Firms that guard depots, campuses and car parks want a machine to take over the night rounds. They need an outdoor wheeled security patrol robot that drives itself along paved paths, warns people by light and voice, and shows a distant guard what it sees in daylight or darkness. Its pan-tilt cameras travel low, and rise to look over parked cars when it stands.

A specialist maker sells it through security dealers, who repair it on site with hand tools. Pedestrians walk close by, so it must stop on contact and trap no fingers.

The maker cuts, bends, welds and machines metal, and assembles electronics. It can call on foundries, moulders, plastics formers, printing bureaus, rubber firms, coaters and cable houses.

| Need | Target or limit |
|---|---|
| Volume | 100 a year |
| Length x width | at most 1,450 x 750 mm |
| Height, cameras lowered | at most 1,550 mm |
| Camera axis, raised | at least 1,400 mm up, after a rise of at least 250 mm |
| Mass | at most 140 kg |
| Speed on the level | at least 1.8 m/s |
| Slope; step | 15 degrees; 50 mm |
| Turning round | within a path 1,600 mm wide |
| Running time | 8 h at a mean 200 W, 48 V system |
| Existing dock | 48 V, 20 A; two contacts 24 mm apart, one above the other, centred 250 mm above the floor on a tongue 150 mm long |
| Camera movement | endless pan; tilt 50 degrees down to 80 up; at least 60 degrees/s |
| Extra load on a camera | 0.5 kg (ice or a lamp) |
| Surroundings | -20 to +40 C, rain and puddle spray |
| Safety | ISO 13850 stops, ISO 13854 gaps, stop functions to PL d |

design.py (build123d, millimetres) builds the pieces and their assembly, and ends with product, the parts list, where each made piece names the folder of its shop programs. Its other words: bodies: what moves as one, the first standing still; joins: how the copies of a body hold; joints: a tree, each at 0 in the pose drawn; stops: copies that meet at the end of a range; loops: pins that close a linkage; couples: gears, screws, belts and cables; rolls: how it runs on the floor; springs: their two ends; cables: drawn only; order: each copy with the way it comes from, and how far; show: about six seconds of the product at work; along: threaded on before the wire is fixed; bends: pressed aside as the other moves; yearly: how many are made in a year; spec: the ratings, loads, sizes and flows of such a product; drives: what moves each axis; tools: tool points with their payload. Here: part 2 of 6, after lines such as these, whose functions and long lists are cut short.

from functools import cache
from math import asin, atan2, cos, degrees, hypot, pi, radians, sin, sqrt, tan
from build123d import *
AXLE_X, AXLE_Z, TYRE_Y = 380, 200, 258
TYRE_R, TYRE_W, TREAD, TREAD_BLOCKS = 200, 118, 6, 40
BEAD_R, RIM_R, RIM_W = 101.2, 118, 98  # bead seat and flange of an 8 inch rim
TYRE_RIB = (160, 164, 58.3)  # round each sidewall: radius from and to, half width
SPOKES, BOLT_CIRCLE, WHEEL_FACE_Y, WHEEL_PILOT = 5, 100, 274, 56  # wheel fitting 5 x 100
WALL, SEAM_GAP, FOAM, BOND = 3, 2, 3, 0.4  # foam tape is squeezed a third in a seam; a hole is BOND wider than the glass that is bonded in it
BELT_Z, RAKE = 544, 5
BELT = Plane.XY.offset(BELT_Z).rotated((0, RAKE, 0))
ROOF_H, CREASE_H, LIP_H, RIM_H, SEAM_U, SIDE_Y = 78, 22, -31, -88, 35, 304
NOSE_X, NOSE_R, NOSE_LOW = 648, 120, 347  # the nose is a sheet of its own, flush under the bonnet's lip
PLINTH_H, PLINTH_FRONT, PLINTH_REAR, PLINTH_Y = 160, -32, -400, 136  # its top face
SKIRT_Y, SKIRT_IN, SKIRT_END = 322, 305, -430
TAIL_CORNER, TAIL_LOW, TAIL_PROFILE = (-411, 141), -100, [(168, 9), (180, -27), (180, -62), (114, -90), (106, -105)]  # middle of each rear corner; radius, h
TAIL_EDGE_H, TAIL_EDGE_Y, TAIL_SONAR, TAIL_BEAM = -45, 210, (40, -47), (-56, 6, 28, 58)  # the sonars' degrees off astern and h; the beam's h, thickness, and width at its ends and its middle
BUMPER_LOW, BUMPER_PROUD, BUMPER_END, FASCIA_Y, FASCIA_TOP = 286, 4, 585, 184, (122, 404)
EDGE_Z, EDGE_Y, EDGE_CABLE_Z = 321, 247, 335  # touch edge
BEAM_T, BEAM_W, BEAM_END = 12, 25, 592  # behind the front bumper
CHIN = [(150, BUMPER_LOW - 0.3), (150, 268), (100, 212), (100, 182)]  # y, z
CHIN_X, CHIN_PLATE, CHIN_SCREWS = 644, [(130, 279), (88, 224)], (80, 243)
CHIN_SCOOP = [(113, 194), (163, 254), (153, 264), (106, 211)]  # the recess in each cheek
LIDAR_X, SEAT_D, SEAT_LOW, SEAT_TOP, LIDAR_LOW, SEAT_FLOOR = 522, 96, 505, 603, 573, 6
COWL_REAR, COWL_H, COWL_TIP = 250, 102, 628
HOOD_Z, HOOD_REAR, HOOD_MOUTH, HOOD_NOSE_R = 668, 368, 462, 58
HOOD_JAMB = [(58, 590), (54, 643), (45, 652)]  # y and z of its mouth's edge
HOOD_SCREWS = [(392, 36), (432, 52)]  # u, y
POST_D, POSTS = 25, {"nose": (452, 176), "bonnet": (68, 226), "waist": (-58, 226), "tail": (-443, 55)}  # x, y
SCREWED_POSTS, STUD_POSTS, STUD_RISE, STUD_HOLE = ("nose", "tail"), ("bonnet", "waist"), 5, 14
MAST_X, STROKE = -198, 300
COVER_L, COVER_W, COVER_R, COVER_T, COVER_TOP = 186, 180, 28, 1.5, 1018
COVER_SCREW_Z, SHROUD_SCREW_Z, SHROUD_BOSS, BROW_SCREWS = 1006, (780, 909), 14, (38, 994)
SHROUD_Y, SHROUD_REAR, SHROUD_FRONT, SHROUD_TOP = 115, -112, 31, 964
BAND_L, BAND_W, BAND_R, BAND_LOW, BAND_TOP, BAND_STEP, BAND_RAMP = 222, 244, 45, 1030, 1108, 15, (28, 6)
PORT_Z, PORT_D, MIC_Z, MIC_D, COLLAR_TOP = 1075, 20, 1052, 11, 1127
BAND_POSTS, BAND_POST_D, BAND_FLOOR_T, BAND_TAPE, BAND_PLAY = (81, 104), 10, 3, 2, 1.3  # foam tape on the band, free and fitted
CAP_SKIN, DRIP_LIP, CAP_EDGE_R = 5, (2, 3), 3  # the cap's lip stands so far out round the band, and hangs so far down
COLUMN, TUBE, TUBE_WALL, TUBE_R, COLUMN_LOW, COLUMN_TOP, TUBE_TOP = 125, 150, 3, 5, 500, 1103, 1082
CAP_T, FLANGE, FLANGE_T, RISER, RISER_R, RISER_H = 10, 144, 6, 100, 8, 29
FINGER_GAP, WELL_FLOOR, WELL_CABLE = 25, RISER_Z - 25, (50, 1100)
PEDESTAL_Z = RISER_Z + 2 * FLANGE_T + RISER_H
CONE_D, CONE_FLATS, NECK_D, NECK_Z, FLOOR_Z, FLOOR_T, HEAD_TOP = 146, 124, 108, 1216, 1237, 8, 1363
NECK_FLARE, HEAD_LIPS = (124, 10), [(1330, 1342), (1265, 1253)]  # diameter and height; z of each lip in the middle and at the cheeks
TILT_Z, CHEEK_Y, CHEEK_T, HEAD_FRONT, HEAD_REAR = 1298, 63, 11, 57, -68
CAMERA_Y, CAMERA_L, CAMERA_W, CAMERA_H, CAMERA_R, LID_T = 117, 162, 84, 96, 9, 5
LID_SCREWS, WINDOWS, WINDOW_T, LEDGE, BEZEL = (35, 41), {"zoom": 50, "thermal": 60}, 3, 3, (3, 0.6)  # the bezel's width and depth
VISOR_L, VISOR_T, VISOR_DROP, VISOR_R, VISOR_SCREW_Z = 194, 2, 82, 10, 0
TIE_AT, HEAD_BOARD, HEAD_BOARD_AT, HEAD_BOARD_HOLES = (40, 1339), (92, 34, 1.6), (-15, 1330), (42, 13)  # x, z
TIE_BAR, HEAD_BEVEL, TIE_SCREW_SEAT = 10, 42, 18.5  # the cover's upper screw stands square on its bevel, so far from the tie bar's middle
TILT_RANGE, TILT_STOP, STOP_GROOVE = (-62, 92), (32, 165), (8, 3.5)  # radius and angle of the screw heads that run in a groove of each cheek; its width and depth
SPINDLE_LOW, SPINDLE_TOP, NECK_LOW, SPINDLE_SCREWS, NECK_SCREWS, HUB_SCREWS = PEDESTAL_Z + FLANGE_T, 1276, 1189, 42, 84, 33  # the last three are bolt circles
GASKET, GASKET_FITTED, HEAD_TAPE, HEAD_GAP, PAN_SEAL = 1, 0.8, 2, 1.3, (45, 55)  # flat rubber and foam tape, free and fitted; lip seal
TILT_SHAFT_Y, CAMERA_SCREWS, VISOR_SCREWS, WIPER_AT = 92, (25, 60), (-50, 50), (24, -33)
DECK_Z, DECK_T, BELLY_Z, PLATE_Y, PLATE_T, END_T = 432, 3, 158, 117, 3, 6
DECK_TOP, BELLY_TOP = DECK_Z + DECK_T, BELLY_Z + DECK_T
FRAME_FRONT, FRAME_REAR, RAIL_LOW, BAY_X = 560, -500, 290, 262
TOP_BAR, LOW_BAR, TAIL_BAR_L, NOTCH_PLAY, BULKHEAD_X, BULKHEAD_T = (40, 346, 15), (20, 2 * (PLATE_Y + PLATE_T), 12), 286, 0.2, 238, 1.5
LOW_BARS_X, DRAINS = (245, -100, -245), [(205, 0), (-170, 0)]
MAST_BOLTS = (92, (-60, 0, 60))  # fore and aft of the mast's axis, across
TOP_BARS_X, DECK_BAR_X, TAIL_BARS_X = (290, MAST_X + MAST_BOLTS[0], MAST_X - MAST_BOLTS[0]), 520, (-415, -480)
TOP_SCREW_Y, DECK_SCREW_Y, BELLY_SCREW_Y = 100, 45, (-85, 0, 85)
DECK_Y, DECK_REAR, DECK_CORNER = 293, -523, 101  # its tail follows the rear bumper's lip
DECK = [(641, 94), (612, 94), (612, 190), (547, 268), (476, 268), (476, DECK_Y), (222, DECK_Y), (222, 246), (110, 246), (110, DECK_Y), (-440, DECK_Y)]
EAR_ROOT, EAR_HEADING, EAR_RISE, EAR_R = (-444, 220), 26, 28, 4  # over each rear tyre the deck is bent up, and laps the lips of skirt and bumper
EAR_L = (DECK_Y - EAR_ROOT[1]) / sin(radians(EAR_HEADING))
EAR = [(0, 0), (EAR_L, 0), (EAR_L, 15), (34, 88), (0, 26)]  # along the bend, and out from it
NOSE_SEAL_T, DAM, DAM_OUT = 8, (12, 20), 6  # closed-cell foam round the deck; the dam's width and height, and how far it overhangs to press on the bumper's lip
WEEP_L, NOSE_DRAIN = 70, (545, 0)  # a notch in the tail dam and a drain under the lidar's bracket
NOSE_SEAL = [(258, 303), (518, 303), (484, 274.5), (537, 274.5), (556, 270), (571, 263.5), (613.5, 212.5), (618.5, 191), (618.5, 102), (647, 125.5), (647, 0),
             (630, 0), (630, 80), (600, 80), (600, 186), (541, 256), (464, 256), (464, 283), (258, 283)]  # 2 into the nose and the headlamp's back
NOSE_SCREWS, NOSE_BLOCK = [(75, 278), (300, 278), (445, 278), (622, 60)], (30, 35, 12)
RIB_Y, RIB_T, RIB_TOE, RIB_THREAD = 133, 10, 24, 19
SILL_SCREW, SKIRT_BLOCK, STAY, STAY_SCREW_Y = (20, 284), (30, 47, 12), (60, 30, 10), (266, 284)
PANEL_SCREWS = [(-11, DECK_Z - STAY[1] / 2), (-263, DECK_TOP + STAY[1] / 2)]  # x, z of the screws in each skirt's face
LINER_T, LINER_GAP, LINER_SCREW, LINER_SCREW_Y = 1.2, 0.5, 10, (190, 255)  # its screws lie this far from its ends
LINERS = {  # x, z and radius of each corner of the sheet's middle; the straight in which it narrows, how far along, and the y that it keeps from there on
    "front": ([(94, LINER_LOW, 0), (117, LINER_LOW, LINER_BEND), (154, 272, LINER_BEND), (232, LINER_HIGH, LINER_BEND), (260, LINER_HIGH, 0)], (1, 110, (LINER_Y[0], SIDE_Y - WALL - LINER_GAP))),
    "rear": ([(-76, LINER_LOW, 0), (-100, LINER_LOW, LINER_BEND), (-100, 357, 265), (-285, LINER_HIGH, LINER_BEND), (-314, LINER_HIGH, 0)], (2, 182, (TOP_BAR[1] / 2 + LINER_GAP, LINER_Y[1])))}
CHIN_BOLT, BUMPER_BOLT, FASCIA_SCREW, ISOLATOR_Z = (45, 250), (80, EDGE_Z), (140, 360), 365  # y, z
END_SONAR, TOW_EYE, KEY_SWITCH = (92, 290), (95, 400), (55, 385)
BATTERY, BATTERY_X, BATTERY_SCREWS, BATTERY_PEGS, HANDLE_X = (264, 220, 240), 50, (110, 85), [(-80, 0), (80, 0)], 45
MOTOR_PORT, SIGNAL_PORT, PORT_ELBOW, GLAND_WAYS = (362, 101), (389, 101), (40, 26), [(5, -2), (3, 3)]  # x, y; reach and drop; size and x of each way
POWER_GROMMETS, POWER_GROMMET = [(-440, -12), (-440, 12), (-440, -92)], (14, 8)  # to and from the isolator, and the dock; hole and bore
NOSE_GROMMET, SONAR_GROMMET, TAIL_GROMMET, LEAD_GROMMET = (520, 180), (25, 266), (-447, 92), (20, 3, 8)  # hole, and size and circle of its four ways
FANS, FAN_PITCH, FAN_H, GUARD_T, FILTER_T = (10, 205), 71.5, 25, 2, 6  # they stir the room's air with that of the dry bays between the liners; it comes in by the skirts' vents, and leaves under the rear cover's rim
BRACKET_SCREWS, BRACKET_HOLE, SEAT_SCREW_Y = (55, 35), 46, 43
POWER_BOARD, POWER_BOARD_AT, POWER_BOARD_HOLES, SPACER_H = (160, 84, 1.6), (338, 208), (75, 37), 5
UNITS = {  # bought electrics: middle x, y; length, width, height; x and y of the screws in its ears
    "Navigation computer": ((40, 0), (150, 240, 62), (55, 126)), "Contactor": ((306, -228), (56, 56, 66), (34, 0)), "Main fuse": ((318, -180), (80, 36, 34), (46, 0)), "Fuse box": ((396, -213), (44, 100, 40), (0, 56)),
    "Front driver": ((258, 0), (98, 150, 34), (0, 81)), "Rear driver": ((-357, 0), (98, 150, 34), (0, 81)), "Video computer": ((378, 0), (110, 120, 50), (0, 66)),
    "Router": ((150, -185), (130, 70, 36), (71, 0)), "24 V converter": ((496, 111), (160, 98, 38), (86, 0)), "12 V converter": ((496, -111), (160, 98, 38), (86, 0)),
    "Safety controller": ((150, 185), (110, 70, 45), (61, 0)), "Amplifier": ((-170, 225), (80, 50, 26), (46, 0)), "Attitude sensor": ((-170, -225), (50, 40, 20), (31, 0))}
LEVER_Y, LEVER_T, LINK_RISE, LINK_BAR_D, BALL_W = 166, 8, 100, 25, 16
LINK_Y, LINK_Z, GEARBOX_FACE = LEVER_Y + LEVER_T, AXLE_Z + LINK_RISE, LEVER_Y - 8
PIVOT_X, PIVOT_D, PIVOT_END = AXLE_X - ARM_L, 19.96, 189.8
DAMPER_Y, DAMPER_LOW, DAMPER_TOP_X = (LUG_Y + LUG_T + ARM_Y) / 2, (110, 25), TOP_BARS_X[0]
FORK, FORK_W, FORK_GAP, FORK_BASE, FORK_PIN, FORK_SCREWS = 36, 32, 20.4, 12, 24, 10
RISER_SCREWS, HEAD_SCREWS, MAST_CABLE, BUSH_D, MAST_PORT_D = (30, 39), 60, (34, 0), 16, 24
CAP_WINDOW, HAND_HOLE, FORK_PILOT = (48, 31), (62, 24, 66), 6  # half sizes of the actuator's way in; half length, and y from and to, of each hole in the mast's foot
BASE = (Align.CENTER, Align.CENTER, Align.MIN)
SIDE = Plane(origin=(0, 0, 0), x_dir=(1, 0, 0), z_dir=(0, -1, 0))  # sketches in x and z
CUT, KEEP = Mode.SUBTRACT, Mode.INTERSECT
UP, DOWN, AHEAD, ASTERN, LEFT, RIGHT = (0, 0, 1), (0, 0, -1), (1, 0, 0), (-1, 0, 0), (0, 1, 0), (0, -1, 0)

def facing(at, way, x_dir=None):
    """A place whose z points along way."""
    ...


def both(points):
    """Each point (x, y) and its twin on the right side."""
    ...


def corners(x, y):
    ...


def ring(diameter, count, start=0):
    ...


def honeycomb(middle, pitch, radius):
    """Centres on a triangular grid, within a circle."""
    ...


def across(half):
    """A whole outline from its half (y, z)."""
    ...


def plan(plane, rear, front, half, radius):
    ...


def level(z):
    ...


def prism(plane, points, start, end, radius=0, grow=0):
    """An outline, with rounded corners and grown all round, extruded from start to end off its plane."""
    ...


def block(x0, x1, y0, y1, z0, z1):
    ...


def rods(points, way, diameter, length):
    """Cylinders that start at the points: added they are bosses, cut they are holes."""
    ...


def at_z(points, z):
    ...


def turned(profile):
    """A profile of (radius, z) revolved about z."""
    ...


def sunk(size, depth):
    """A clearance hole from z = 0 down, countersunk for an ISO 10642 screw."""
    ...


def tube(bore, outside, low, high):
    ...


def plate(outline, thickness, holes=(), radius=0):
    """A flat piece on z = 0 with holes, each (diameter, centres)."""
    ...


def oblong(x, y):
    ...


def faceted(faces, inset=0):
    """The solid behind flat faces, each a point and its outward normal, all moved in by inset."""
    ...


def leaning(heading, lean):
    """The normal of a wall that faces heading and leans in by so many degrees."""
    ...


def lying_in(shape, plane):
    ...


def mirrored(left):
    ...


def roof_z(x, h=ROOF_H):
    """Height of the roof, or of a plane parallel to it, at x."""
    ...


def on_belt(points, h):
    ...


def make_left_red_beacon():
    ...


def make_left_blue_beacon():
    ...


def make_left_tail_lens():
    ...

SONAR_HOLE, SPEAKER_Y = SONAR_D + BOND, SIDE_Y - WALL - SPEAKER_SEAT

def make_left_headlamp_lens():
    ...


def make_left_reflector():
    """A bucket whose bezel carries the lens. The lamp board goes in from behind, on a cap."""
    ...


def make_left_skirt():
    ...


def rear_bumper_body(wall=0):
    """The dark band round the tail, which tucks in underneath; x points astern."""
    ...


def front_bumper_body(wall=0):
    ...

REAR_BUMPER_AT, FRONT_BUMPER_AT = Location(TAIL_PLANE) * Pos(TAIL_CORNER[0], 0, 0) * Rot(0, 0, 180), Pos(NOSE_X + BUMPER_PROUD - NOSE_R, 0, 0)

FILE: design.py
TAIL_SONARS = [facing(Vector(0, side * TAIL_CORNER[1], TAIL_SONAR[1]) + way * (TAIL_PROFILE[1][0] + BOND), way) for side in (-1, 1) for way in [Vector(leaning(side * TAIL_SONAR[0], 0))]]


def make_rear_bumper():
    with BuildPart() as bumper:
        add(rear_bumper_body())
        add(rear_bumper_body(WALL), mode=CUT)
        add(block(TAIL_CORNER[0] - SKIRT_END + SEAM_GAP, 300, -400, 400, TAIL_LOW, 0), mode=KEEP)
        add([Solid.make_cylinder(SONAR_HOLE / 2, 3 * WALL, Plane(at).offset(-2 * WALL)) for at in TAIL_SONARS] + rods([(TAIL_PROFILE[1][0], 0, TAIL_EDGE_H - 4)], ASTERN, 8, WALL), mode=CUT)
    return bumper.part


def tail_plan(z, grow=0):
    """The rear bumper's outline at its widest."""
    radius = TAIL_PROFILE[1][0] + grow
    return plan(level(z), -300, radius, TAIL_CORNER[1] + radius, radius)


def make_rear_beam():
    """Welded across both ribs, behind the rear touch edge, whose cable passes its notch.."""
    _, thickness, width, middle = TAIL_BEAM
    inside = -WALL - BOND
    back = TAIL_PROFILE[1][0] + inside
    with BuildPart() as beam:
        extrude(tail_plan(0, inside), amount=thickness)
        extrude(tail_plan(0, inside - width), amount=thickness, mode=CUT)
        add(block(0, 300, -TAIL_EDGE_Y, TAIL_EDGE_Y, 0, thickness), mode=KEEP)
        add(plate([(back - width, -RIB_Y), (back - width, RIB_Y), (back - middle, width), (back - middle, -width)], thickness))
        add(block(TAIL_PROFILE[1][0] - 18, 300, -5, 5, 0, thickness), mode=CUT)
    return beam.part


def make_rear_edge():
    """The same rubber safety edge as in front."""
    with BuildPart() as edge:
        extrude(tail_plan(TAIL_EDGE_H - 10, 26), amount=20)
        fillet(edge.edges().filter_by(Plane.XY), 7)
        extrude(tail_plan(TAIL_EDGE_H - 10), amount=20, mode=CUT)
        add(block(0, 300, -TAIL_EDGE_Y, TAIL_EDGE_Y, -100, 0), mode=KEEP)
    return edge.part


def make_bumper_rib():
    """Bonded into the rear bumper, and screwed from below through both tail bars, which take a knock to the frame."""
    toe, top, bumper = TAIL_BARS_X[0] + LOW_BAR[0] / 2, 500, Location(SIDE).inverse() * REAR_BUMPER_AT
    with BuildPart() as rib:
        add(prism(Plane.XY, [(toe, DECK_TOP), (toe, DECK_TOP + RIB_TOE), (-545, top), (-620, top), (-620, DECK_TOP)], 0, RIB_T))
        add(rear_bumper_body(WALL).moved(bumper).fuse(block(DECK_REAR, 0, 0, 600, -1, 20)), mode=KEEP)
        split(bisect_by=Plane(bumper).offset(TAIL_BEAM[0]), keep=Keep.BOTTOM)
        add(rods([(x, DECK_TOP, RIB_T / 2) for x in TAIL_BARS_X], LEFT, 6, RIB_THREAD), mode=CUT)
    return rib.part


def make_front_bumper():
    """Its ends are trimmed square and not along the arch."""
    with BuildPart() as bumper:
        add(front_bumper_body())
        add(front_bumper_body(WALL), mode=CUT)
        add(block(BUMPER_END - FRONT_BUMPER_AT.position.X, 300, -400, 400, BUMPER_LOW, NOSE_LOW - SEAM_GAP / 2), mode=KEEP)
        add(rods([(NOSE_R, 0, EDGE_Z)], ASTERN, 8, WALL), mode=CUT)
    return bumper.part


def make_bumper_beam():
    """Bonded behind the touch edge, it takes a knock to the frame by two legs. The edge's cable comes up through its notch.."""
    inside, (leg, _), frame = WALL + 0.2, BUMPER_BOLT, FRAME_FRONT + END_T
    front = NOSE_X + BUMPER_PROUD - inside
    with BuildPart() as beam:
        with BuildSketch():
            for back, mode in ((0, Mode.ADD), (BEAM_W, CUT)):
                add(plan(Plane.XY, 300, front - back, SIDE_Y - inside - back, NOSE_R - inside - back), mode=mode)
            Polygon((BEAM_END, -400), (700, -400), (700, 400), (BEAM_END, 400), align=None, mode=KEEP)
        extrude(amount=BEAM_T)
        add([block(front - 45, front, -leg, leg, 0, BEAM_T)] + [block(frame, front, s * (leg - BEAM_W / 2), s * (leg + BEAM_W / 2), 0, BEAM_T) for s in (1, -1)])
        add([block(front - 22, front, -5, 5, 0, BEAM_T)] + rods([(frame, s * leg, BEAM_T / 2) for s in (1, -1)], AHEAD, 6, 20), mode=CUT)
    return beam.part


def fascia_body(wall=0):
    top_y, top_z = FASCIA_TOP
    faces = [((NOSE_X + 6, 0, top_z), leaning(0, 12)), ((NOSE_X - 2 * wall, 0, 0), ASTERN), ((0, 0, top_z), UP), ((0, 0, NOSE_LOW), DOWN)]
    for side in (1, -1):
        faces += [((0, side * top_y, top_z), (0, side * (top_z - NOSE_LOW), FASCIA_Y - top_y)), ((NOSE_X + 2, side * top_y, top_z), (1, side * 0.6, 0.7))]
    return faceted(faces, wall)


def make_fascia():
    face = Plane(origin=(NOSE_X + 6, 0, FASCIA_TOP[1]), x_dir=LEFT, z_dir=leaning(0, 12))
    screws = [(NOSE_X, side * FASCIA_SCREW[0], FASCIA_SCREW[1]) for side in (1, -1)]
    with BuildPart() as fascia:
        add(fascia_body())
        add(fascia_body(5), mode=CUT)
        add(prism(face, across([(56, -12), (96, -52)]), -1.5, 5, 3), mode=CUT)
        add(prism(face, across([(46, -18), (76, -47)]), -3, 5, 2), mode=CUT)
        for side in (1, -1):
            for y in (72, 102):
                add(prism(face, [(side * y, -12), (side * (y + 12), -12), (side * (y + 52), -52), (side * (y + 40), -52)], -2.5, 5, 1.5), mode=CUT)
        add(prism(face, across([(FASCIA_TOP[0] - 6, -2), (FASCIA_Y - 14, -54), (FASCIA_Y - 20, -54), (FASCIA_TOP[0] - 8, -6)]), -2, 1.2))  # raised rim
        add(rods(screws, AHEAD, 11, 11))
        add(rods(screws, AHEAD, 3.4, 10.6), mode=CUT)
    return fascia.part


def chin_body(wall=0):
    """Open toward the frame and the bumper."""
    back, top = ((FRAME_FRONT + END_T - 2 * wall, 0, 0), ASTERN), CHIN[0][1] + 2 * wall
    with BuildPart() as body:
        add(faceted([((CHIN_X, 0, 0), AHEAD), back], wall) & prism(Plane.YZ, across([(CHIN[0][0], top)] + CHIN[1:]), 500, 700, 0, -wall))
        add(faceted([((CHIN_X - 14, 0, 0), AHEAD), back] + [((CHIN_X - 14, s * 140, 262), (1, s * 0.9, -0.5)) for s in (1, -1)], wall)
            & prism(Plane.YZ, across([(156, 280), (174, 255), (116, 184)]), 500, 700, 0, -wall))  # its cheeks
    return body.part


CHIN_PLATE_SCREWS = [(CHIN_X - 2, s * CHIN_SCREWS[0], CHIN_SCREWS[1]) for s in (1, -1)]


def make_chin():
    seats = [(FRAME_FRONT + END_T, side * CHIN_BOLT[0], CHIN_BOLT[1]) for side in (1, -1)]
    with BuildPart() as chin:
        add(chin_body())
        add(chin_body(WALL), mode=CUT)
        add(prism(Plane.YZ, across(CHIN_PLATE), CHIN_X - 4.5, CHIN_X - 1, 4, 3.5))
        add(prism(Plane.YZ, across(CHIN_PLATE), CHIN_X - 2, CHIN_X + 5, 4, 1.5), mode=CUT)
        for side in (1, -1):
            scoop, way = [(side * y, z) for y, z in CHIN_SCOOP], (1, side * 0.9, -0.5)
            ahead = lambda depth: faceted([((CHIN_X - 14, side * 140, 262), -Vector(way))], -depth).fuse(block(CHIN_X - 14 - depth, 700, -200, 200, 150, 300))
            add(prism(Plane.YZ, scoop, 570, 700, 2, 2.5) & ahead(6.5) & chin_body())
            add(prism(Plane.YZ, scoop, 570, 700, 2) & ahead(4), mode=CUT)
        add(rods(seats, AHEAD, 19, CHIN_X - FRAME_FRONT - END_T - 2) + rods(CHIN_PLATE_SCREWS, ASTERN, 10, 14))
        add(rods(seats, AHEAD, 6.6, 10) + rods([(x + 10, y, z) for x, y, z in seats], AHEAD, 13, 100) + rods(CHIN_PLATE_SCREWS, ASTERN, 2.8, 14), mode=CUT)
    return chin.part


def make_chin_plate():
    return plate(across(CHIN_PLATE), 2, [(4, [(y, z) for x, y, z in CHIN_PLATE_SCREWS])], 4)


def make_touch_edge():
    """A rubber safety edge that follows the bumper."""
    front = NOSE_X + BUMPER_PROUD
    with BuildPart() as edge:
        extrude(plan(level(EDGE_Z - 10), 400, front + 26, SIDE_Y + 6, NOSE_R + 10), amount=20)
        fillet(edge.edges().filter_by(Plane.XY), 7)
        extrude(plan(level(EDGE_Z - 10), 300, front, SIDE_Y, NOSE_R), amount=20, mode=CUT)
        add(block(600, 700, -EDGE_Y, EDGE_Y, 0, 400), mode=KEEP)
    return edge.part


def make_hood():
    screws, eaves = on_belt(both(HOOD_SCREWS), COWL_H), HOOD_JAMB[-1][1]
    behind_mouth = prism(SIDE, [(300, 590), (HOOD_MOUTH - 6, 590), (HOOD_MOUTH + 16, HOOD_Z), (300, HOOD_Z)], -100, 100)
    with BuildPart() as hood:
        loft([plan(level(600), HOOD_REAR - 6, 560, 87, 56), plan(level(HOOD_Z), HOOD_REAR + 12, 560, 64, 45)], ruled=True)
        add(behind_mouth, mode=KEEP)
        with BuildSketch(level(eaves)):
            with Locations((LIDAR_X, 0)):
                Circle(HOOD_NOSE_R)
            Polygon((HOOD_MOUTH - 10, -63), (LIDAR_X + 4, -HOOD_NOSE_R + 0.2), (LIDAR_X + 4, HOOD_NOSE_R - 0.2), (HOOD_MOUTH - 10, 63), align=None)
        extrude(amount=HOOD_Z - eaves)
        fillet(lying_in(hood.part, level(HOOD_Z)), 2)
        with BuildPart(mode=CUT):
            loft([plan(level(598), HOOD_REAR - 3, 600, 84, 53), plan(level(eaves), HOOD_REAR + 11, 600, 66, 44)], ruled=True)
            add(behind_mouth.moved(Pos(-WALL, 0, 0)), mode=KEEP)
        add(prism(Plane.YZ, across(HOOD_JAMB), HOOD_MOUTH - 20, LIDAR_X), mode=CUT)
        with BuildSketch(level(eaves)):
            with Locations(((HOOD_REAR + 70 + LIDAR_X) / 2, 0)):
                SlotCenterToCenter(LIDAR_X - HOOD_REAR - 70, 2 * (HOOD_NOSE_R - WALL))
        extrude(amount=HOOD_Z - eaves - WALL, mode=CUT)
        split(bisect_by=BELT.offset(COWL_H), keep=Keep.TOP)
        add([boss & block(300, 600, -100, 100, 600, HOOD_Z - 1) for boss in rods(screws, BELT.z_dir, 11, 70)])
        add(rods(screws, BELT.z_dir, 3.4, 16), mode=CUT)
    return hood.part


def make_right_headlamp_lens():
    return mirrored(make_left_headlamp_lens())


def make_right_reflector():
    return mirrored(make_left_reflector())


def make_right_skirt():
    return mirrored(make_left_skirt())


def make_right_red_beacon():
    return mirrored(make_left_red_beacon())


def make_right_blue_beacon():
    return mirrored(make_left_blue_beacon())


def make_right_tail_lens():
    return mirrored(make_left_tail_lens())


# ======== Wheel: drawn about z, which points outward.
def make_tyre():
    half, crown = TYRE_W / 2, TYRE_R - TREAD
    with BuildPart() as tread:
        add(prism(Plane.XZ, [(TYRE_R - 27, half - 2), (TYRE_R - 13, half - 4), (TYRE_R - 4, 36), (TYRE_R, 12), (TYRE_R, -12), (TYRE_R - 4, -36), (TYRE_R - 13, 4 - half), (TYRE_R - 27, 2 - half),
                             (TYRE_R - 20, 12 - half), (crown - 5, 0), (TYRE_R - 20, half - 12)], -30, 30))
        rows = [[(-9, 36), (7, 33), (11, 44), (11, 62), (-11, 62), (-11, 44)], [(-10, 3), (11, 5), (7, 17), (13, 29), (-8, 31), (-14, 18)]]  # shoulder and crown block
        add([prism(Plane.YZ, [(way * t, way * z) for t, z in row], 150, 210) for row in rows for way in (1, -1)], mode=KEEP)
    with BuildPart() as tyre:
        with BuildSketch(Plane.XZ):
            for wall, mode in ((0, Mode.ADD), (7, CUT)):
                bead, shoulder = RIM_W / 2 - 1.5 * wall, half - 3.5 - wall
                with BuildLine():
                    Polyline((RIM_R + 1, bead), (BEAD_R - wall, bead), (BEAD_R - wall, -bead), (RIM_R + 1, -bead))
                    for way in (1, -1):
                        ThreePointArc((RIM_R + 1, way * bead), (146, way * (half - wall)), (168, way * shoulder))
                    Polyline((168, shoulder), (crown - 9 - wall, half - 11 - wall / 2), (crown - wall, 20), (crown - wall, -20), (crown - 9 - wall, 11 + wall / 2 - half), (168, -shoulder))
                make_face(mode=mode)
        revolve(axis=Axis.Z)
        inner, outer, wide = TYRE_RIB
        add([tube(2 * inner, 2 * outer, way * (wide - 3), way * wide) for way in (1, -1)])
        with PolarLocations(0, TREAD_BLOCKS, 4):
            for row, lump in enumerate(tread.solids().sort_by(Axis.Z)):
                add(lump, rotation=(0, 0, row % 2 * 180 / TREAD_BLOCKS))
    return tyre.part


def make_rim():
    """An 8 inch alloy wheel with five twin spokes, about the tyre's middle."""
    half, face = RIM_W / 2, WHEEL_FACE_Y - TYRE_Y
    with BuildPart() as spokes:
        add(turned([(0, face), (62, face), (70, face + 8), (97, face + 14), (97, half - 5), (42, face + 20), (30, face + 22), (0, face + 22)]))
        with BuildSketch(level(face)):
            Circle(41)
            with PolarLocations(0, SPOKES, -90):
                Polygon((30, -19), (62, -16), (100, -21), (100, 21), (62, 16), (30, 19), align=None)
                Polygon((64, -4), (101, -11), (101, 11), (64, 4), align=None, mode=CUT)
        extrude(amount=40, mode=KEEP)
    with BuildPart() as rim:
        lip = [(BEAD_R, half), (RIM_R, half), (RIM_R, half + 4), (RIM_R - 5, half + 5), (106, half + 3), (103, half - 1), (97, half - 3)]
        add(turned(lip + [(96, 22), (88, 14), (88, -18), (96, -26)] + [(r, -z) for r, z in reversed(lip)] + [(BEAD_R, -25), (92, -16), (92, 12), (BEAD_R, 21)]))
        add(spokes.part)
        add(rods([(0, 0, face)], UP, WHEEL_PILOT + 0.1, 16) + rods([(0, 0, face)], UP, 48, 30), mode=CUT)
        add(rods(at_z(ring(BOLT_CIRCLE, SPOKES, -90), face), UP, 11, 30) + rods(at_z(ring(BOLT_CIRCLE, SPOKES, -90), face + 9), UP, 19, 30), mode=CUT)
    return rim.part


def make_hub_cap():
    with BuildPart() as cap:
        add(turned([(22.7, -3), (23.4, -3), (24.4, -0.4), (24.4, 0), (23.9, 0), (23.9, 6), (26, 6), (25, 8), (0, 9), (0, 6), (22.7, 6)]))
        add([block(-30, 30, -7, 7, -3, 6).moved(Rot(0, 0, a)) for a in (0, 60, 120)], mode=CUT)  # leaves six barbed legs
    return cap.part


# ======== Mast covers
def mast_plan(z, grow=0):
    return plan(level(z), -COVER_L / 2 - grow, COVER_L / 2 + grow, COVER_W / 2 + grow, COVER_R + grow)


def band_plan(z, grow=0):
    return plan(level(z), -BAND_L / 2 - grow, BAND_L / 2 + grow, BAND_W / 2 + grow, BAND_R + grow)


def side_points(y, heights):
    return [(0, y, z) for z in heights]


BROW_AT, SHROUD_SCREW_Y = [(COVER_L / 2, side * BROW_SCREWS[0], BROW_SCREWS[1]) for side in (1, -1)], 92
COVER_LOW, PLINTH_TOP = 700, level(roof_z(MAST_X, PLINTH_H) + SEAM_GAP).rotated((0, RAKE, 0))  # where the mast's covers end, a seam above the plinth


def cover_foot(gap=0):
    with BuildPart() as foot:
        extrude(mast_plan(COVER_LOW - gap, 4 + gap), amount=60)
        split(bisect_by=PLINTH_TOP.offset(16 + gap), keep=Keep.BOTTOM)
        chamfer(lying_in(foot.part, PLINTH_TOP.offset(16 + gap)), 3)
    return foot.part


def make_mast_cover():
    """One sheet, rolled at its corners and welded down the back."""
    with BuildPart() as cover:
        extrude(mast_plan(COVER_LOW), amount=COVER_TOP - COVER_LOW)
        extrude(mast_plan(COVER_LOW, -COVER_T), amount=COVER_TOP - COVER_LOW, mode=CUT)
        split(bisect_by=PLINTH_TOP, keep=Keep.TOP)
        add(rods(BROW_AT, ASTERN, 4.2, COVER_T) + rods(side_points(-COVER_W, [COVER_SCREW_Z]), LEFT, 4.8, 2 * COVER_W) + rods(side_points(-COVER_W, SHROUD_SCREW_Z), LEFT, SHROUD_BOSS + 0.6, 2 * COVER_W), mode=CUT)
    return cover.part


def make_mast_collar():
    with BuildPart() as collar:
        add(cover_foot())
        extrude(mast_plan(COVER_LOW, 0.2), amount=100, mode=CUT)
        split(bisect_by=PLINTH_TOP, keep=Keep.TOP)
    return collar.part


def make_mast_seal():
    """Foam tape round the plinth's opening, under cover and collar."""
    with BuildPart() as tape:
        extrude(mast_plan(COVER_LOW, 4), amount=60)
        extrude(mast_plan(COVER_LOW, -2), amount=60, mode=CUT)
        split(bisect_by=PLINTH_TOP.offset(-SEAM_GAP), keep=Keep.TOP)
        split(bisect_by=PLINTH_TOP.offset(FOAM - SEAM_GAP), keep=Keep.BOTTOM)
    return tape.part


def make_brow():
    front = COVER_L / 2
    with BuildPart() as brow:
        loft([Plane.YZ.offset(front + out) * Face(Wire.make_polygon(across([(65 - in_, COVER_TOP - 0.3), (45 - in_, 958 + in_)]))) for out, in_ in ((0, 0), (7, 8))])
        add(prism(Plane.YZ, across([(34, COVER_TOP + 1), (22, 985)]), front + 3, front + 10), mode=CUT)
        add(rods(BROW_AT, AHEAD, 3.6, 8) + rods([(x + 4, y, z) for x, y, z in BROW_AT], AHEAD, 6.4, 4), mode=CUT)
    return brow.part


def shroud_body(wall=0):
    side = SHROUD_Y
    return faceted([(PLINTH_TOP.offset(-2 * wall).origin, -PLINTH_TOP.z_dir), ((SHROUD_REAR, 0, 0), ASTERN), ((SHROUD_REAR, 0, SHROUD_TOP), leaning(180, 40)), ((0, 0, SHROUD_TOP + 30), UP), ((SHROUD_FRONT + 18, 0, 0), AHEAD),
                    ((0, COVER_W / 2 - 20, 0), RIGHT), ((0, side, 0), LEFT), ((0, side, SHROUD_TOP), leaning(90, 44)), ((SHROUD_FRONT, side, 0), leaning(34, 0)),
                    ((SHROUD_REAR + 8, side, 0), leaning(135, 0)), ((SHROUD_FRONT, side, SHROUD_TOP), leaning(45, 40))], wall)


@cache
def make_left_shroud():
    """The mast's raised side panel. Its bosses pass through the cover and seat on the tube."""
    screws = side_points(SHROUD_Y, SHROUD_SCREW_Z)
    with BuildPart() as shroud:
        add(shroud_body())
        add(shroud_body(2.5), mode=CUT)
        extrude(mast_plan(COVER_LOW, 0.3), amount=400, mode=CUT)
        add(cover_foot(0.8), mode=CUT)
        add(rods(screws, RIGHT, SHROUD_BOSS, SHROUD_Y - TUBE / 2))
        add(rods(screws, RIGHT, 3.8, SHROUD_Y) + rods(screws, RIGHT, 8.6, SHROUD_Y - SHROUD_SCREW_Y), mode=CUT)
    return shroud.part


def make_right_shroud():
    return mirrored(make_left_shroud())


BAND_WAYS = [(0, BAND_L / 2), (90, BAND_W / 2), (180, BAND_L / 2), (270, BAND_W / 2)]  # heading and distance of each camera port
BAND_CAMERA_FOOT = (26, 22)  # behind the port, to each side


def band_step(rise):
    """All below the band's top edge, which steps up toward the rear."""
    return prism(SIDE, [(-150, 1000), (150, 1000), (150, BAND_TOP + rise), (BAND_RAMP[0], BAND_TOP + rise), (BAND_RAMP[1], BAND_TOP + BAND_STEP + rise), (-150, BAND_TOP + BAND_STEP + rise)], -150, 150)


def band_camera_screws():
    back, side = BAND_CAMERA_FOOT
    return [(Rot(0, 0, a) * Pos(out - back, s * side, BAND_LOW)).position for a, out in BAND_WAYS for s in (1, -1)]


def make_band_floor():
    spigot = COVER_SCREW_Z - 6
    with BuildPart() as floor:
        loft([band_plan(COVER_TOP, -7), band_plan(BAND_LOW - 5, 1), band_plan(BAND_LOW, 1)], ruled=True)
        extrude(band_plan(BAND_LOW, -WALL - 0.3), amount=4)  # spigot for the band
        extrude(band_plan(COVER_TOP + BAND_FLOOR_T, -7), amount=20, mode=CUT)
        extrude(mast_plan(spigot, -COVER_T - 0.2), amount=COVER_TOP - spigot)  # spigot in the mast's cover
        extrude(mast_plan(spigot, -COVER_T - 2.7), amount=COVER_TOP - spigot, mode=CUT)
        for side, way in ((1, RIGHT), (-1, LEFT)):
            add(block(-6, 6, side * (TUBE / 2 + 1), side * (COVER_W / 2 - 3), spigot, COVER_TOP))
            add(rods(side_points(side * COVER_W / 2, [COVER_SCREW_Z]), way, 3.4, 20), mode=CUT)
        add(rods(band_camera_screws(), DOWN, 8, 10))
        add(rods(at_z(corners(*BAND_POSTS), COVER_TOP), UP, 4.6, 5) + rods(band_camera_screws(), DOWN, 2.3, 10), mode=CUT)
        extrude(plan(level(COVER_TOP), -TUBE / 2 - 4, TUBE / 2 + 4, TUBE / 2 + 4, 4), amount=20, mode=CUT)
        add([block(fore * 70, fore * 86, side * 54, side * 68, COVER_TOP, BAND_LOW) for fore, side in corners(1, 1)], mode=CUT)  # cable ways
    return floor.part


def make_band_post():
    low = COVER_TOP + BAND_FLOOR_T
    with BuildPart() as rod:
        Cylinder(BAND_POST_D / 2, BAND_TOP - low, align=BASE)
        add(rods([(0, 0, 0)], UP, 4, 14) + rods([(0, 0, BAND_TOP - low)], DOWN, 4, 14), mode=CUT)
    return rod.part


def make_band():
    """One sheet, bent hot and cemented down the back. Its foot is bonded to the floor all round."""
    with BuildPart() as band:
        extrude(band_plan(BAND_LOW), amount=100)
        extrude(band_plan(BAND_LOW, -WALL), amount=100, mode=CUT)
        add(band_step(-BAND_PLAY), mode=KEEP)
        for heading, out in BAND_WAYS:
            way = Vector(leaning(heading, 0))
            add(rods([way * out + (0, 0, PORT_Z)], -way, PORT_D + BOND, WALL) + rods([way * out + (0, 0, MIC_Z)], -way, MIC_D + BOND, WALL), mode=CUT)
    return band.part


def make_band_seal():
    """Foam tape on the band's top edge, under the cap's lip."""
    with BuildPart() as tape:
        extrude(band_plan(BAND_LOW), amount=100)
        extrude(band_plan(BAND_LOW, -WALL), amount=100, mode=CUT)
        add(band_step(BAND_TAPE - BAND_PLAY), mode=KEEP)
        add(band_step(-BAND_PLAY), mode=CUT)
    return tape.part


def round_flange(z, gap):
    """The outline that keeps a gap from the riser's flanges."""
    half = FLANGE / 2 + gap
    return plan(level(z), -half, half, half, 12 + gap)


def make_band_cap():
    """The riser sinks into its well, with a finger's gap all round. The well's floor passes the riser, and holds the column's wiper down."""
    posts, (x, z), (out, drop) = corners(*BAND_POSTS), WELL_CABLE, DRIP_LIP
    with BuildPart() as cap:
        extrude(band_plan(BAND_LOW, out), amount=100)
        add(band_step(CAP_SKIN), mode=KEEP)
        fillet([e for e in cap.edges() if e.center().Z > BAND_TOP and e.length < BAND_W], CAP_EDGE_R)
        with BuildPart(mode=CUT):
            extrude(band_plan(BAND_LOW, BOND), amount=100)
            add(band_step(0), mode=KEEP)
        add(band_step(-drop), mode=CUT)
        with BuildPart():
            extrude(round_flange(TUBE_TOP + GASKET_FITTED, FINGER_GAP + WALL), amount=50)
            add(band_step(CAP_SKIN), mode=KEEP)
        add(rods(at_z([p for p in posts if p[0] < 0], BAND_TOP), UP, 14, BAND_STEP + 1))
        add(rods(at_z(posts, BAND_TOP), UP, 4.6, 30) + rods(at_z(posts, BAND_TOP + 3), UP, 9, 30) + rods([(x, 0, z)], LEFT, 8, BAND_W / 2 - WALL), mode=CUT)
        extrude(round_flange(TUBE_TOP, BOND), amount=50, mode=CUT)
        extrude(round_flange(WELL_FLOOR, FINGER_GAP), amount=50, mode=CUT)
    return cap.part


def make_mast_edge():
    """The white collar round the riser is a hollow rubber touch edge. It gives way to a finger, and stops the lift from coming down."""
    with BuildPart() as collar:
        for skin, mode in ((0, Mode.ADD), (2, CUT)):
            with BuildPart(mode=mode):
                loft([round_flange(WELL_FLOOR + skin, FINGER_GAP - BOND - skin), round_flange(BAND_TOP + 5, FINGER_GAP - BOND - skin), round_flange(COLLAR_TOP - skin, 11 - skin)], ruled=True)
                extrude(round_flange(WELL_FLOOR, 3 + skin), amount=50, mode=CUT)
        add(rods([(WELL_CABLE[0], FLANGE / 2 + FINGER_GAP, WELL_CABLE[1])], RIGHT, 9.4, 4), mode=CUT)  # takes the grommet of its lead
    return collar.part


def make_tube_seal():
    """Wipes the column, 0.3 tight, with up to 60 N of drag. The rain in the cap's well runs down the tube's corners, clear of the pads, and out at its foot.."""
    lip = COLUMN / 2 - 0.3
    with BuildPart() as wiper:
        add(plate(oblong(TUBE / 2, TUBE / 2), GASKET, [(5, corners(lip + 5, lip + 5))], TUBE_R))
        add(plate(oblong(lip, lip), GASKET, radius=TUBE_R - 0.3), mode=CUT)
    return wiper.part


def port_plug(diameter):
    """Goes into the band from inside, up to its flange."""
    r = diameter / 2
    return turned([(0, 0), (r, 0), (r, -WALL), (r + 2, -WALL), (r + 2, -WALL - 1.5), (0, -WALL - 1.5)])


def make_port_glass():
    return port_plug(PORT_D)


def make_microphone():
    return port_plug(MIC_D)


# ======== Head covers
CONE_SCREWS = ring(116, 4, 45)


def pedestal_body(wall=0):
    """A cone with four flats at its foot."""
    low, high, half = PEDESTAL_Z + FLANGE_T, NECK_Z - 1, CONE_FLATS / 2 - wall
    return turned([(0, low), (CONE_D / 2 - wall, low), (NECK_D / 2 - wall, high - 3), (NECK_D / 2 - wall, high), (0, high)]) & block(-half, half, -half, half, low, high)


def make_pedestal():
    low, seat = PEDESTAL_Z + FLANGE_T, NECK_Z - 8
    with BuildPart() as cone:
        add(pedestal_body())
        add(pedestal_body(WALL) & tube(0, CONE_D, low, seat), mode=CUT)
        add(tube(0, PAN_SEAL[1] + BOND, seat, NECK_Z), mode=CUT)
        add([tube(50, 64, seat - 2, seat)] + [boss & pedestal_body(1) for boss in rods(at_z(CONE_SCREWS, low), UP, 16, 32)])
        add(rods(at_z(CONE_SCREWS, low), UP, 3.4, 14), mode=CUT)
    return cone.part


def head_body(wall=0):
    """The central housing between its cheeks: a box with a round belly in front and a low dome."""
    with BuildPart() as body:
        with BuildSketch(level(FLOOR_Z - wall)):
            with BuildLine():
                front, rear, half = HEAD_FRONT - wall, HEAD_REAR + wall, CHEEK_Y + CHEEK_T + wall
                Polyline((front, 46), (front, half), (rear, half), (rear, -half), (front, -half), (front, -46))
                ThreePointArc((front, -46), (front + 14, 0), (front, 46))
            make_face()
        extrude(amount=HEAD_TOP - FLOOR_Z)
        with BuildSketch(Plane.YZ):
            with BuildLine():
                eaves = HEAD_TOP - 9 - wall
                Polyline((52, eaves), (90, eaves), (90, 1200), (-90, 1200), (-90, eaves), (-52, eaves))
                ThreePointArc((-52, eaves), (0, eaves + 9), (52, eaves))
            make_face()
        extrude(amount=100, both=True, mode=KEEP)
        add(faceted([((HEAD_FRONT + 14, 0, 1337), leaning(0, HEAD_BEVEL)), ((HEAD_FRONT + 14, 0, 1265), leaning(0, -18)), ((HEAD_REAR, 0, 1349), leaning(180, 45))], wall), mode=KEEP)
    return body.part


def head_sill():
    """The ledge inside the cover's chin that squeezes the foam on the floor."""
    low = FLOOR_Z + FLOOR_T + HEAD_GAP
    return block(FLOOR_FRONT - 5, 100, -100, 100, low, low + 2.5) & head_body(1)


def make_head_seal():
    """Foam tape on each edge of the cover."""
    with BuildPart() as tape:
        add(head_body())
        add(head_body(2.5), mode=CUT)
        add(head_sill())
        add(block(-100, 100, CHEEK_Y - HEAD_GAP, CHEEK_Y - HEAD_GAP + HEAD_TAPE, FLOOR_Z, 1400), mode=KEEP)
    return tape.part


TIE_PLACE = Pos(TIE_AT[0], 0, TIE_AT[1]) * Rot(0, 90 - HEAD_BEVEL, 0)


def make_head_cover():
    """Sealed by foam tape to both cheeks and to the floor, which has a membrane vent."""
    with BuildPart() as cover:
        add(head_body())
        for middle, side in HEAD_LIPS:
            edge = [(28, middle), (50, side), (CHEEK_Y, side)]
            add(prism(Plane.YZ, across(edge + [(y, z + 5) for y, z in reversed(edge)]), HEAD_FRONT - 3, 100) & head_body(1).moved(Pos(4, 0, 0)))
        add(head_body(2.5), mode=CUT)
        add(head_sill())
        add(block(-100, 100, HEAD_GAP - CHEEK_Y, CHEEK_Y - HEAD_GAP, FLOOR_Z, 1400), mode=KEEP)
        add([tube(0, TIE_BAR, TIE_BAR / 2, TIE_SCREW_SEAT + 2).moved(TIE_PLACE), block(FLOOR_FRONT, 100, -6, 6, FLOOR_Z, FLOOR_Z + FLOOR_T + 2) & head_body(0.5)])
        add([tube(0, d, low, 30).moved(TIE_PLACE) for d, low in ((3.4, 0), (6.5, TIE_SCREW_SEAT))], mode=CUT)
        add(rods([(FLOOR_FRONT, 0, FLOOR_Z + 4)], AHEAD, 3.4, 20) + rods([(FLOOR_FRONT + 7, 0, FLOOR_Z + 4)], AHEAD, 6.2, 20), mode=CUT)
    return cover.part


FLOOR_FRONT, FLOOR_REAR = 53, HEAD_REAR + 2.5 + HEAD_GAP
STOP_SCREW = ring(2 * TILT_STOP[0], 1, TILT_STOP[1])


def camera_bore():
    half = [(CAMERA_W / 2 - WALL, 34), (31, 36), (29, CAMERA_H / 2 - WALL)]
    return across([(y, -z) for y, z in reversed(half)] + half)


@cache
def make_thermal_housing():
    """A length of extruded tube along x, with a screw port in each corner. The tilt shaft enters at -y."""
    wall = -CAMERA_W / 2
    with BuildPart() as housing:
        with BuildSketch(Plane.YZ):
            RectangleRounded(CAMERA_W, CAMERA_H, CAMERA_R)
            Polygon(*camera_bore(), align=None, mode=CUT)
        extrude(amount=CAMERA_L / 2, both=True)
        for end, way in ((1, ASTERN), (-1, AHEAD)):
            add(rods([(end * CAMERA_L / 2, y, z) for y, z in corners(*LID_SCREWS)], way, 3, 12), mode=CUT)
        add(rods([(0, wall, 0)], LEFT, 20.5, WALL) + rods([(x, -wall, VISOR_SCREW_Z) for x in VISOR_SCREWS], RIGHT, 3, WALL), mode=CUT)
        add([sunk(3, WALL).moved(facing((x, wall, z), RIGHT)) for x, z in ring(HUB_SCREWS, 3)], mode=CUT)
        add(rods([(x, 0, -CAMERA_H / 2) for x in CAMERA_SCREWS], UP, 3.4, WALL) + rods([(x, wall, z) for x, z in STOP_SCREW], LEFT, 4, WALL), mode=CUT)
    return housing.part


def make_zoom_housing():
    return mirrored(make_thermal_housing())

def camera_lid(window=0, wiper=False):
    with BuildPart() as lid:
        with BuildSketch():
            RectangleRounded(CAMERA_W, CAMERA_H, CAMERA_R)
            if window:
                Circle(window / 2 - LEDGE, mode=CUT)
            with Locations(*corners(*LID_SCREWS)):
                Circle(1.8, mode=CUT)
            if wiper:
                with Locations(WIPER_AT):
                    Circle((12 + BOND) / 2, mode=CUT)
        extrude(amount=LID_T)
        if window:
            add([tube(0, window + BOND, LID_T - WINDOW_T, LID_T), tube(0, window + 2 * BEZEL[0], LID_T - BEZEL[1], LID_T)], mode=CUT)
    return lid.part


def make_lid_gasket():
    with BuildPart() as gasket:
        add(plate(oblong(CAMERA_W / 2, CAMERA_H / 2), GASKET, [(3.4, corners(*LID_SCREWS))], CAMERA_R))
        add(plate(camera_bore(), GASKET), mode=CUT)
    return gasket.part


def make_zoom_lid():
    return camera_lid(WINDOWS["zoom"], wiper=True)


def make_thermal_lid():
    return camera_lid(WINDOWS["thermal"])


def make_rear_lid():
    return camera_lid()


def make_visor():
    """A sunshield over the top and down the outer side, drawn round the housing's middle."""
    top, side = CAMERA_H / 2, CAMERA_W / 2
    with BuildPart() as visor:
        with BuildSketch(Plane.YZ):
            RectangleRounded(CAMERA_W + 2 * VISOR_T, CAMERA_H + 2 * VISOR_T, CAMERA_R + VISOR_T)
            RectangleRounded(CAMERA_W, CAMERA_H, CAMERA_R, mode=CUT)
        extrude(amount=VISOR_L / 2, both=True)
        add(prism(Plane.YZ, [(CAMERA_R - side, top - VISOR_DROP), (side + 5, top - VISOR_DROP), (side + 5, top + 5), (CAMERA_R - side, top + 5)], -100, 100), mode=KEEP)
        fillet(visor.edges().filter_by(Axis.Y).group_by(Axis.Z)[0], VISOR_R)
        add(rods([(x, side, VISOR_SCREW_Z) for x in VISOR_SCREWS], LEFT, 3.6, VISOR_T), mode=CUT)
    return visor.part


# ======== Frame
def make_side_plate():
    """Drawn in x and z. Each cross bar lies in a notch, and is drilled once the frame is welded."""
    outline = [(FRAME_REAR, RAIL_LOW), (-BAY_X - 23, RAIL_LOW), (-BAY_X, BELLY_TOP), (BAY_X, BELLY_TOP), (BAY_X + 23, RAIL_LOW), (FRAME_FRONT, RAIL_LOW), (FRAME_FRONT, DECK_Z), (FRAME_REAR, DECK_Z)]
    holes = [(20, across([(PIVOT_X, AXLE_Z)])), (LINK_BAR_D + 0.3, across([(PIVOT_X, LINK_Z)])), (84, [(x, 355) for x in (-448, -352, 362, 468)]), (130, [(-66, 328), (85, 295)])]  # the large ones lie between the liners
    bars = [(TOP_BAR, TOP_BARS_X, DECK_Z), (LOW_BAR, (DECK_BAR_X, *TAIL_BARS_X), DECK_Z), (LOW_BAR, LOW_BARS_X, BELLY_TOP)]
    with BuildPart() as side:
        add(plate(outline, PLATE_T, holes))
        for (width, _, high), places, z in bars:
            with Locations(*[(x, z) for x in places]):
                Box(width + 2 * NOTCH_PLAY, 2 * high, PLATE_T, align=BASE, mode=CUT)
    return side.part


def make_link_bar():
    """Welded through both side plates; each end carries a torque link."""
    with BuildPart() as bar:
        Cylinder(LINK_BAR_D / 2, 2 * LINK_Y)
        add(rods([(0, 0, LINK_Y)], DOWN, 8, 24) + rods([(0, 0, -LINK_Y)], UP, 8, 24), mode=CUT)
    return bar.part


def make_top_bar():
    with BuildPart() as bar:
        Box(*TOP_BAR, align=BASE)
        add(rods([(0, y, 0) for y in MAST_BOLTS[1]], UP, 8, 20) + rods(at_z(both([(0, TOP_SCREW_Y)]), 0), UP, 6, 20), mode=CUT)
        add(rods(at_z(corners(FORK_SCREWS, DAMPER_Y), 0), UP, 6.6, 20), mode=CUT)
    return bar.part


def light_bar(screws, length=LOW_BAR[1]):
    with BuildPart() as bar:
        Box(LOW_BAR[0], length, LOW_BAR[2], align=BASE)
        add(rods([(0, y, 0) for y in screws], UP, 6, LOW_BAR[2]), mode=CUT)
    return bar.part


def make_low_bar():
    return light_bar(BELLY_SCREW_Y)


def make_deck_bar():
    return light_bar((-DECK_SCREW_Y, DECK_SCREW_Y))


def make_tail_bar():
    """Its ends stand out past the side plates, under the rear bumper's ribs."""
    with BuildPart() as bar:
        add(light_bar((-DECK_SCREW_Y, DECK_SCREW_Y), TAIL_BAR_L))
        add(rods(at_z(both([(0, RIB_Y)]), 0), UP, 6.6, LOW_BAR[2]), mode=CUT)
    return bar.part


def make_bulkhead():
    low = BELLY_TOP + LOW_BAR[2]
    return plate([(-PLATE_Y, low), (PLATE_Y, low), (PLATE_Y, DECK_Z - 1), (-PLATE_Y, DECK_Z - 1)], BULKHEAD_T)


def make_end_plate():
    half = PLATE_Y + PLATE_T + 5
    holes = [(6, across([CHIN_BOLT])), (6.6, across([BUMPER_BOLT])), (22.3, [(0, ISOLATOR_Z), KEY_SWITCH]), (BUSH_D, [(0, CHIN_BOLT[1])]),
             (SONAR_HOLE, across([END_SONAR])), (8.4, across([TOW_EYE])), (44, across([(36, 295)]))]
    return plate(across([(80, 215), (half, 275), (half, DECK_Z)]), END_T, holes, 3)


def make_pivot_collar():
    with BuildPart() as collar:
        add(turned([(10, 0), (18, 0), (18, 19), (17, 20), (10, 20)]))
        add(rods([(0, 0, 12)], LEFT, 6, 20), mode=CUT)
    return collar.part


def unit_ears(name):
    return sorted(set(corners(*UNITS[name][2])))


def liner_holes(kind, end):
    """x and y of the screws in a left liner's foot (end 0) or top (-1)."""
    path, _ = LINERS[kind]
    x, inward = path[end][0], path[2][0] - path[end][0]
    return [(x + LINER_SCREW * inward / abs(inward), y) for y in LINER_SCREW_Y]


def liner_screws(end):
    return [(x, side * y) for kind in LINERS for side in (1, -1) for x, y in liner_holes(kind, end)]


WHEELS = [(1, 1), (1, -1), (-1, 1), (-1, -1)]  # front left, front right, rear left, rear right
LINER_NAMES = [f"{side} {kind} liner" for kind in LINERS for side in ("Left", "Right")]
BRACKET_NUTS = [(LIDAR_X + x, y) for x, y in corners(*BRACKET_SCREWS)]
DECK_NUTS = both(NOSE_SCREWS) + BRACKET_NUTS
DECK_SCREWS = both([(TOP_BARS_X[0], TOP_SCREW_Y)] + [(x, DECK_SCREW_Y) for x in (DECK_BAR_X, *TAIL_BARS_X)])
RIB_SCREWS = both([(x, RIB_Y) for x in TAIL_BARS_X])
DAMPER_SCREWS = [(fore * DAMPER_TOP_X + s * FORK_SCREWS, side * DAMPER_Y) for fore, side in WHEELS for s in (1, -1)]
MAST_SCREWS = [(MAST_X + s * MAST_BOLTS[0], y) for s in (1, -1) for y in MAST_BOLTS[1]]
FAN_SCREWS = [(x + dx, y + dy) for x, y in both([FANS]) for dx, dy in corners(FAN_PITCH / 2, FAN_PITCH / 2)]
UNIT_SCREWS = [(x + dx, y + dy) for name, ((x, y), _, _) in UNITS.items() for dx, dy in unit_ears(name)]
POWER_BOARD_SCREWS = [(POWER_BOARD_AT[0] + x, POWER_BOARD_AT[1] + y) for x, y in corners(*POWER_BOARD_HOLES)]
BELLY_SCREWS = [(x, y) for x in LOW_BARS_X for y in BELLY_SCREW_Y]
BATTERY_FEET = [(BATTERY_X + x, y) for x, y in corners(*BATTERY_SCREWS)]
HATCH = (BATTERY_X - BATTERY[0] / 2 - 2, BATTERY_X + BATTERY[0] / 2 + 2, BATTERY[1] / 2 + 2)  # rear, front, half width
LEAD_GROMMETS = both([NOSE_GROMMET, SONAR_GROMMET]) + [TAIL_GROMMET]
POST_SCREWS, POST_STUDS = (both([POSTS[name] for name in names]) for names in (SCREWED_POSTS, STUD_POSTS))
SKIRT_SCREWS = [(x, y) for x, _ in PANEL_SCREWS for y in STAY_SCREW_Y]
EAR_AT = Pos(*EAR_ROOT) * Rot(0, 0, EAR_HEADING)


def deck_tail(grow=0):
    radius = DECK_CORNER + grow
    return plan(Plane.XY, DECK_REAR - grow, 0, TAIL_CORNER[1] + radius, radius)


def flat_deck():
    """The deck up to the bends of its ears, each with a relief that also drains it."""
    holes = [(6.4, DECK_NUTS), (5.4, FAN_SCREWS + UNIT_SCREWS), (4.2, POWER_BOARD_SCREWS), (6.6, DECK_SCREWS + DAMPER_SCREWS + POST_SCREWS + RIB_SCREWS), (STUD_HOLE, POST_STUDS), (9, MAST_SCREWS),
             (20, corners(*MOTOR_PORT)), (16, corners(*SIGNAL_PORT)), (LEAD_GROMMET[0], LEAD_GROMMETS), (POWER_GROMMET[0], POWER_GROMMETS),
             (8, [spot for at in both([FANS]) for spot in honeycomb(at, 11, 35)] + [NOSE_DRAIN]), (4.5, both(SKIRT_SCREWS)), (5.5, liner_screws(-1))]
    corner = plate([(-DECK_T, -2), (0, -2), (0, 0), (EAR_L + 10, 0), (EAR_L + 10, 100), (-DECK_T, 100)], DECK_T).moved(EAR_AT)
    with BuildPart() as deck:
        add(plate(DECK + [(x, -y) for x, y in reversed(DECK)], DECK_T, radius=5))
        extrude(deck_tail(), amount=DECK_T)
        add([corner, mirrored(corner)], mode=CUT)
        extrude(plan(Plane.XY, *HATCH, 10), amount=DECK_T, mode=CUT)
        extrude(plan(Plane.XY, MAST_X - HAND_HOLE[0], MAST_X + HAND_HOLE[0], HAND_HOLE[2], 10), amount=DECK_T, mode=CUT)
        add([hole for diameter, centres in holes for hole in rods(at_z(centres, 0), UP, diameter, DECK_T)], mode=CUT)
    return deck.part


def make_deck():
    hinge = Axis((0, 0, DECK_T + EAR_R), AHEAD)
    with BuildPart() as ear:
        with BuildSketch(Plane.XZ):
            Rectangle(EAR_L, DECK_T, align=Align.MIN)
        revolve(axis=hinge, revolution_arc=EAR_RISE)
        add(plate(EAR, DECK_T).rotate(hinge, EAR_RISE))
    with BuildPart() as deck:
        add([flat_deck(), ear.part.moved(EAR_AT), mirrored(ear.part.moved(EAR_AT))])
    return deck.part


def make_nose_seal():
    """Stuck on the deck round the nose's blocks, it shuts the gap over a front tyre."""
    width, length, _ = NOSE_BLOCK
    blocks = [(x, SIDE_Y - WALL - length / 2, width, length) if x < FRAME_FRONT else (NOSE_X - WALL - length / 2, y, length, width) for x, y in NOSE_SCREWS[1:]]
    with BuildPart() as seal:
        with BuildSketch():
            for x, y, along_x, along_y in blocks:
                with Locations((x, y)):
                    Rectangle(along_x + 2 * NOSE_SEAL_T, along_y + 2 * NOSE_SEAL_T)
            Rectangle(NOSE_X - WALL, SIDE_Y - WALL, align=Align.MIN, mode=KEEP)
            Polygon(*reversed(NOSE_SEAL), align=None)
            for x, y, along_x, along_y in blocks:
                with Locations((x, y), (x, y + WALL) if x < FRAME_FRONT else (x + WALL, y)):
                    Rectangle(along_x, along_y, mode=CUT)
        extrude(amount=NOSE_SEAL_T, dir=UP)
    return seal.part


def make_corner_dam():
    """Runs from the skirt's stay along the deck's ear, and round the bumper's lip to the rib. Rain off the rear cover drains outside it."""
    width, high = DAM
    with BuildPart() as dam:
        extrude(deck_tail(DAM_OUT), amount=high)
        with BuildPart(mode=CUT):
            extrude(deck_tail(DAM_OUT - width), amount=high)
            add(block(-width - 1, 0, -width - 1, 100, 0, high).moved(EAR_AT), mode=CUT)
        add(block(-1, 600, -600, 100, 0, high).moved(EAR_AT), mode=CUT)
        add(block(-width, 2 * EAR_L, -width - 1, -1, 0, high).moved(EAR_AT))
        add(block(-600, PANEL_SCREWS[1][0] - STAY[2] / 2, RIB_Y + RIB_T / 2, DECK_Y, 0, high), mode=KEEP)
    return dam.part


def make_tail_dam():
    """Rain that gets behind the rear bumper leaves by its notch, clear of the deck."""
    width, high = DAM
    with BuildPart() as dam:
        add(plate(oblong(width / 2, RIB_Y - RIB_T / 2), high))
        with Locations((-width / 2, 0, high / 2)):
            Box(2 * DAM_OUT, WEEP_L, high, mode=CUT)
    return dam.part
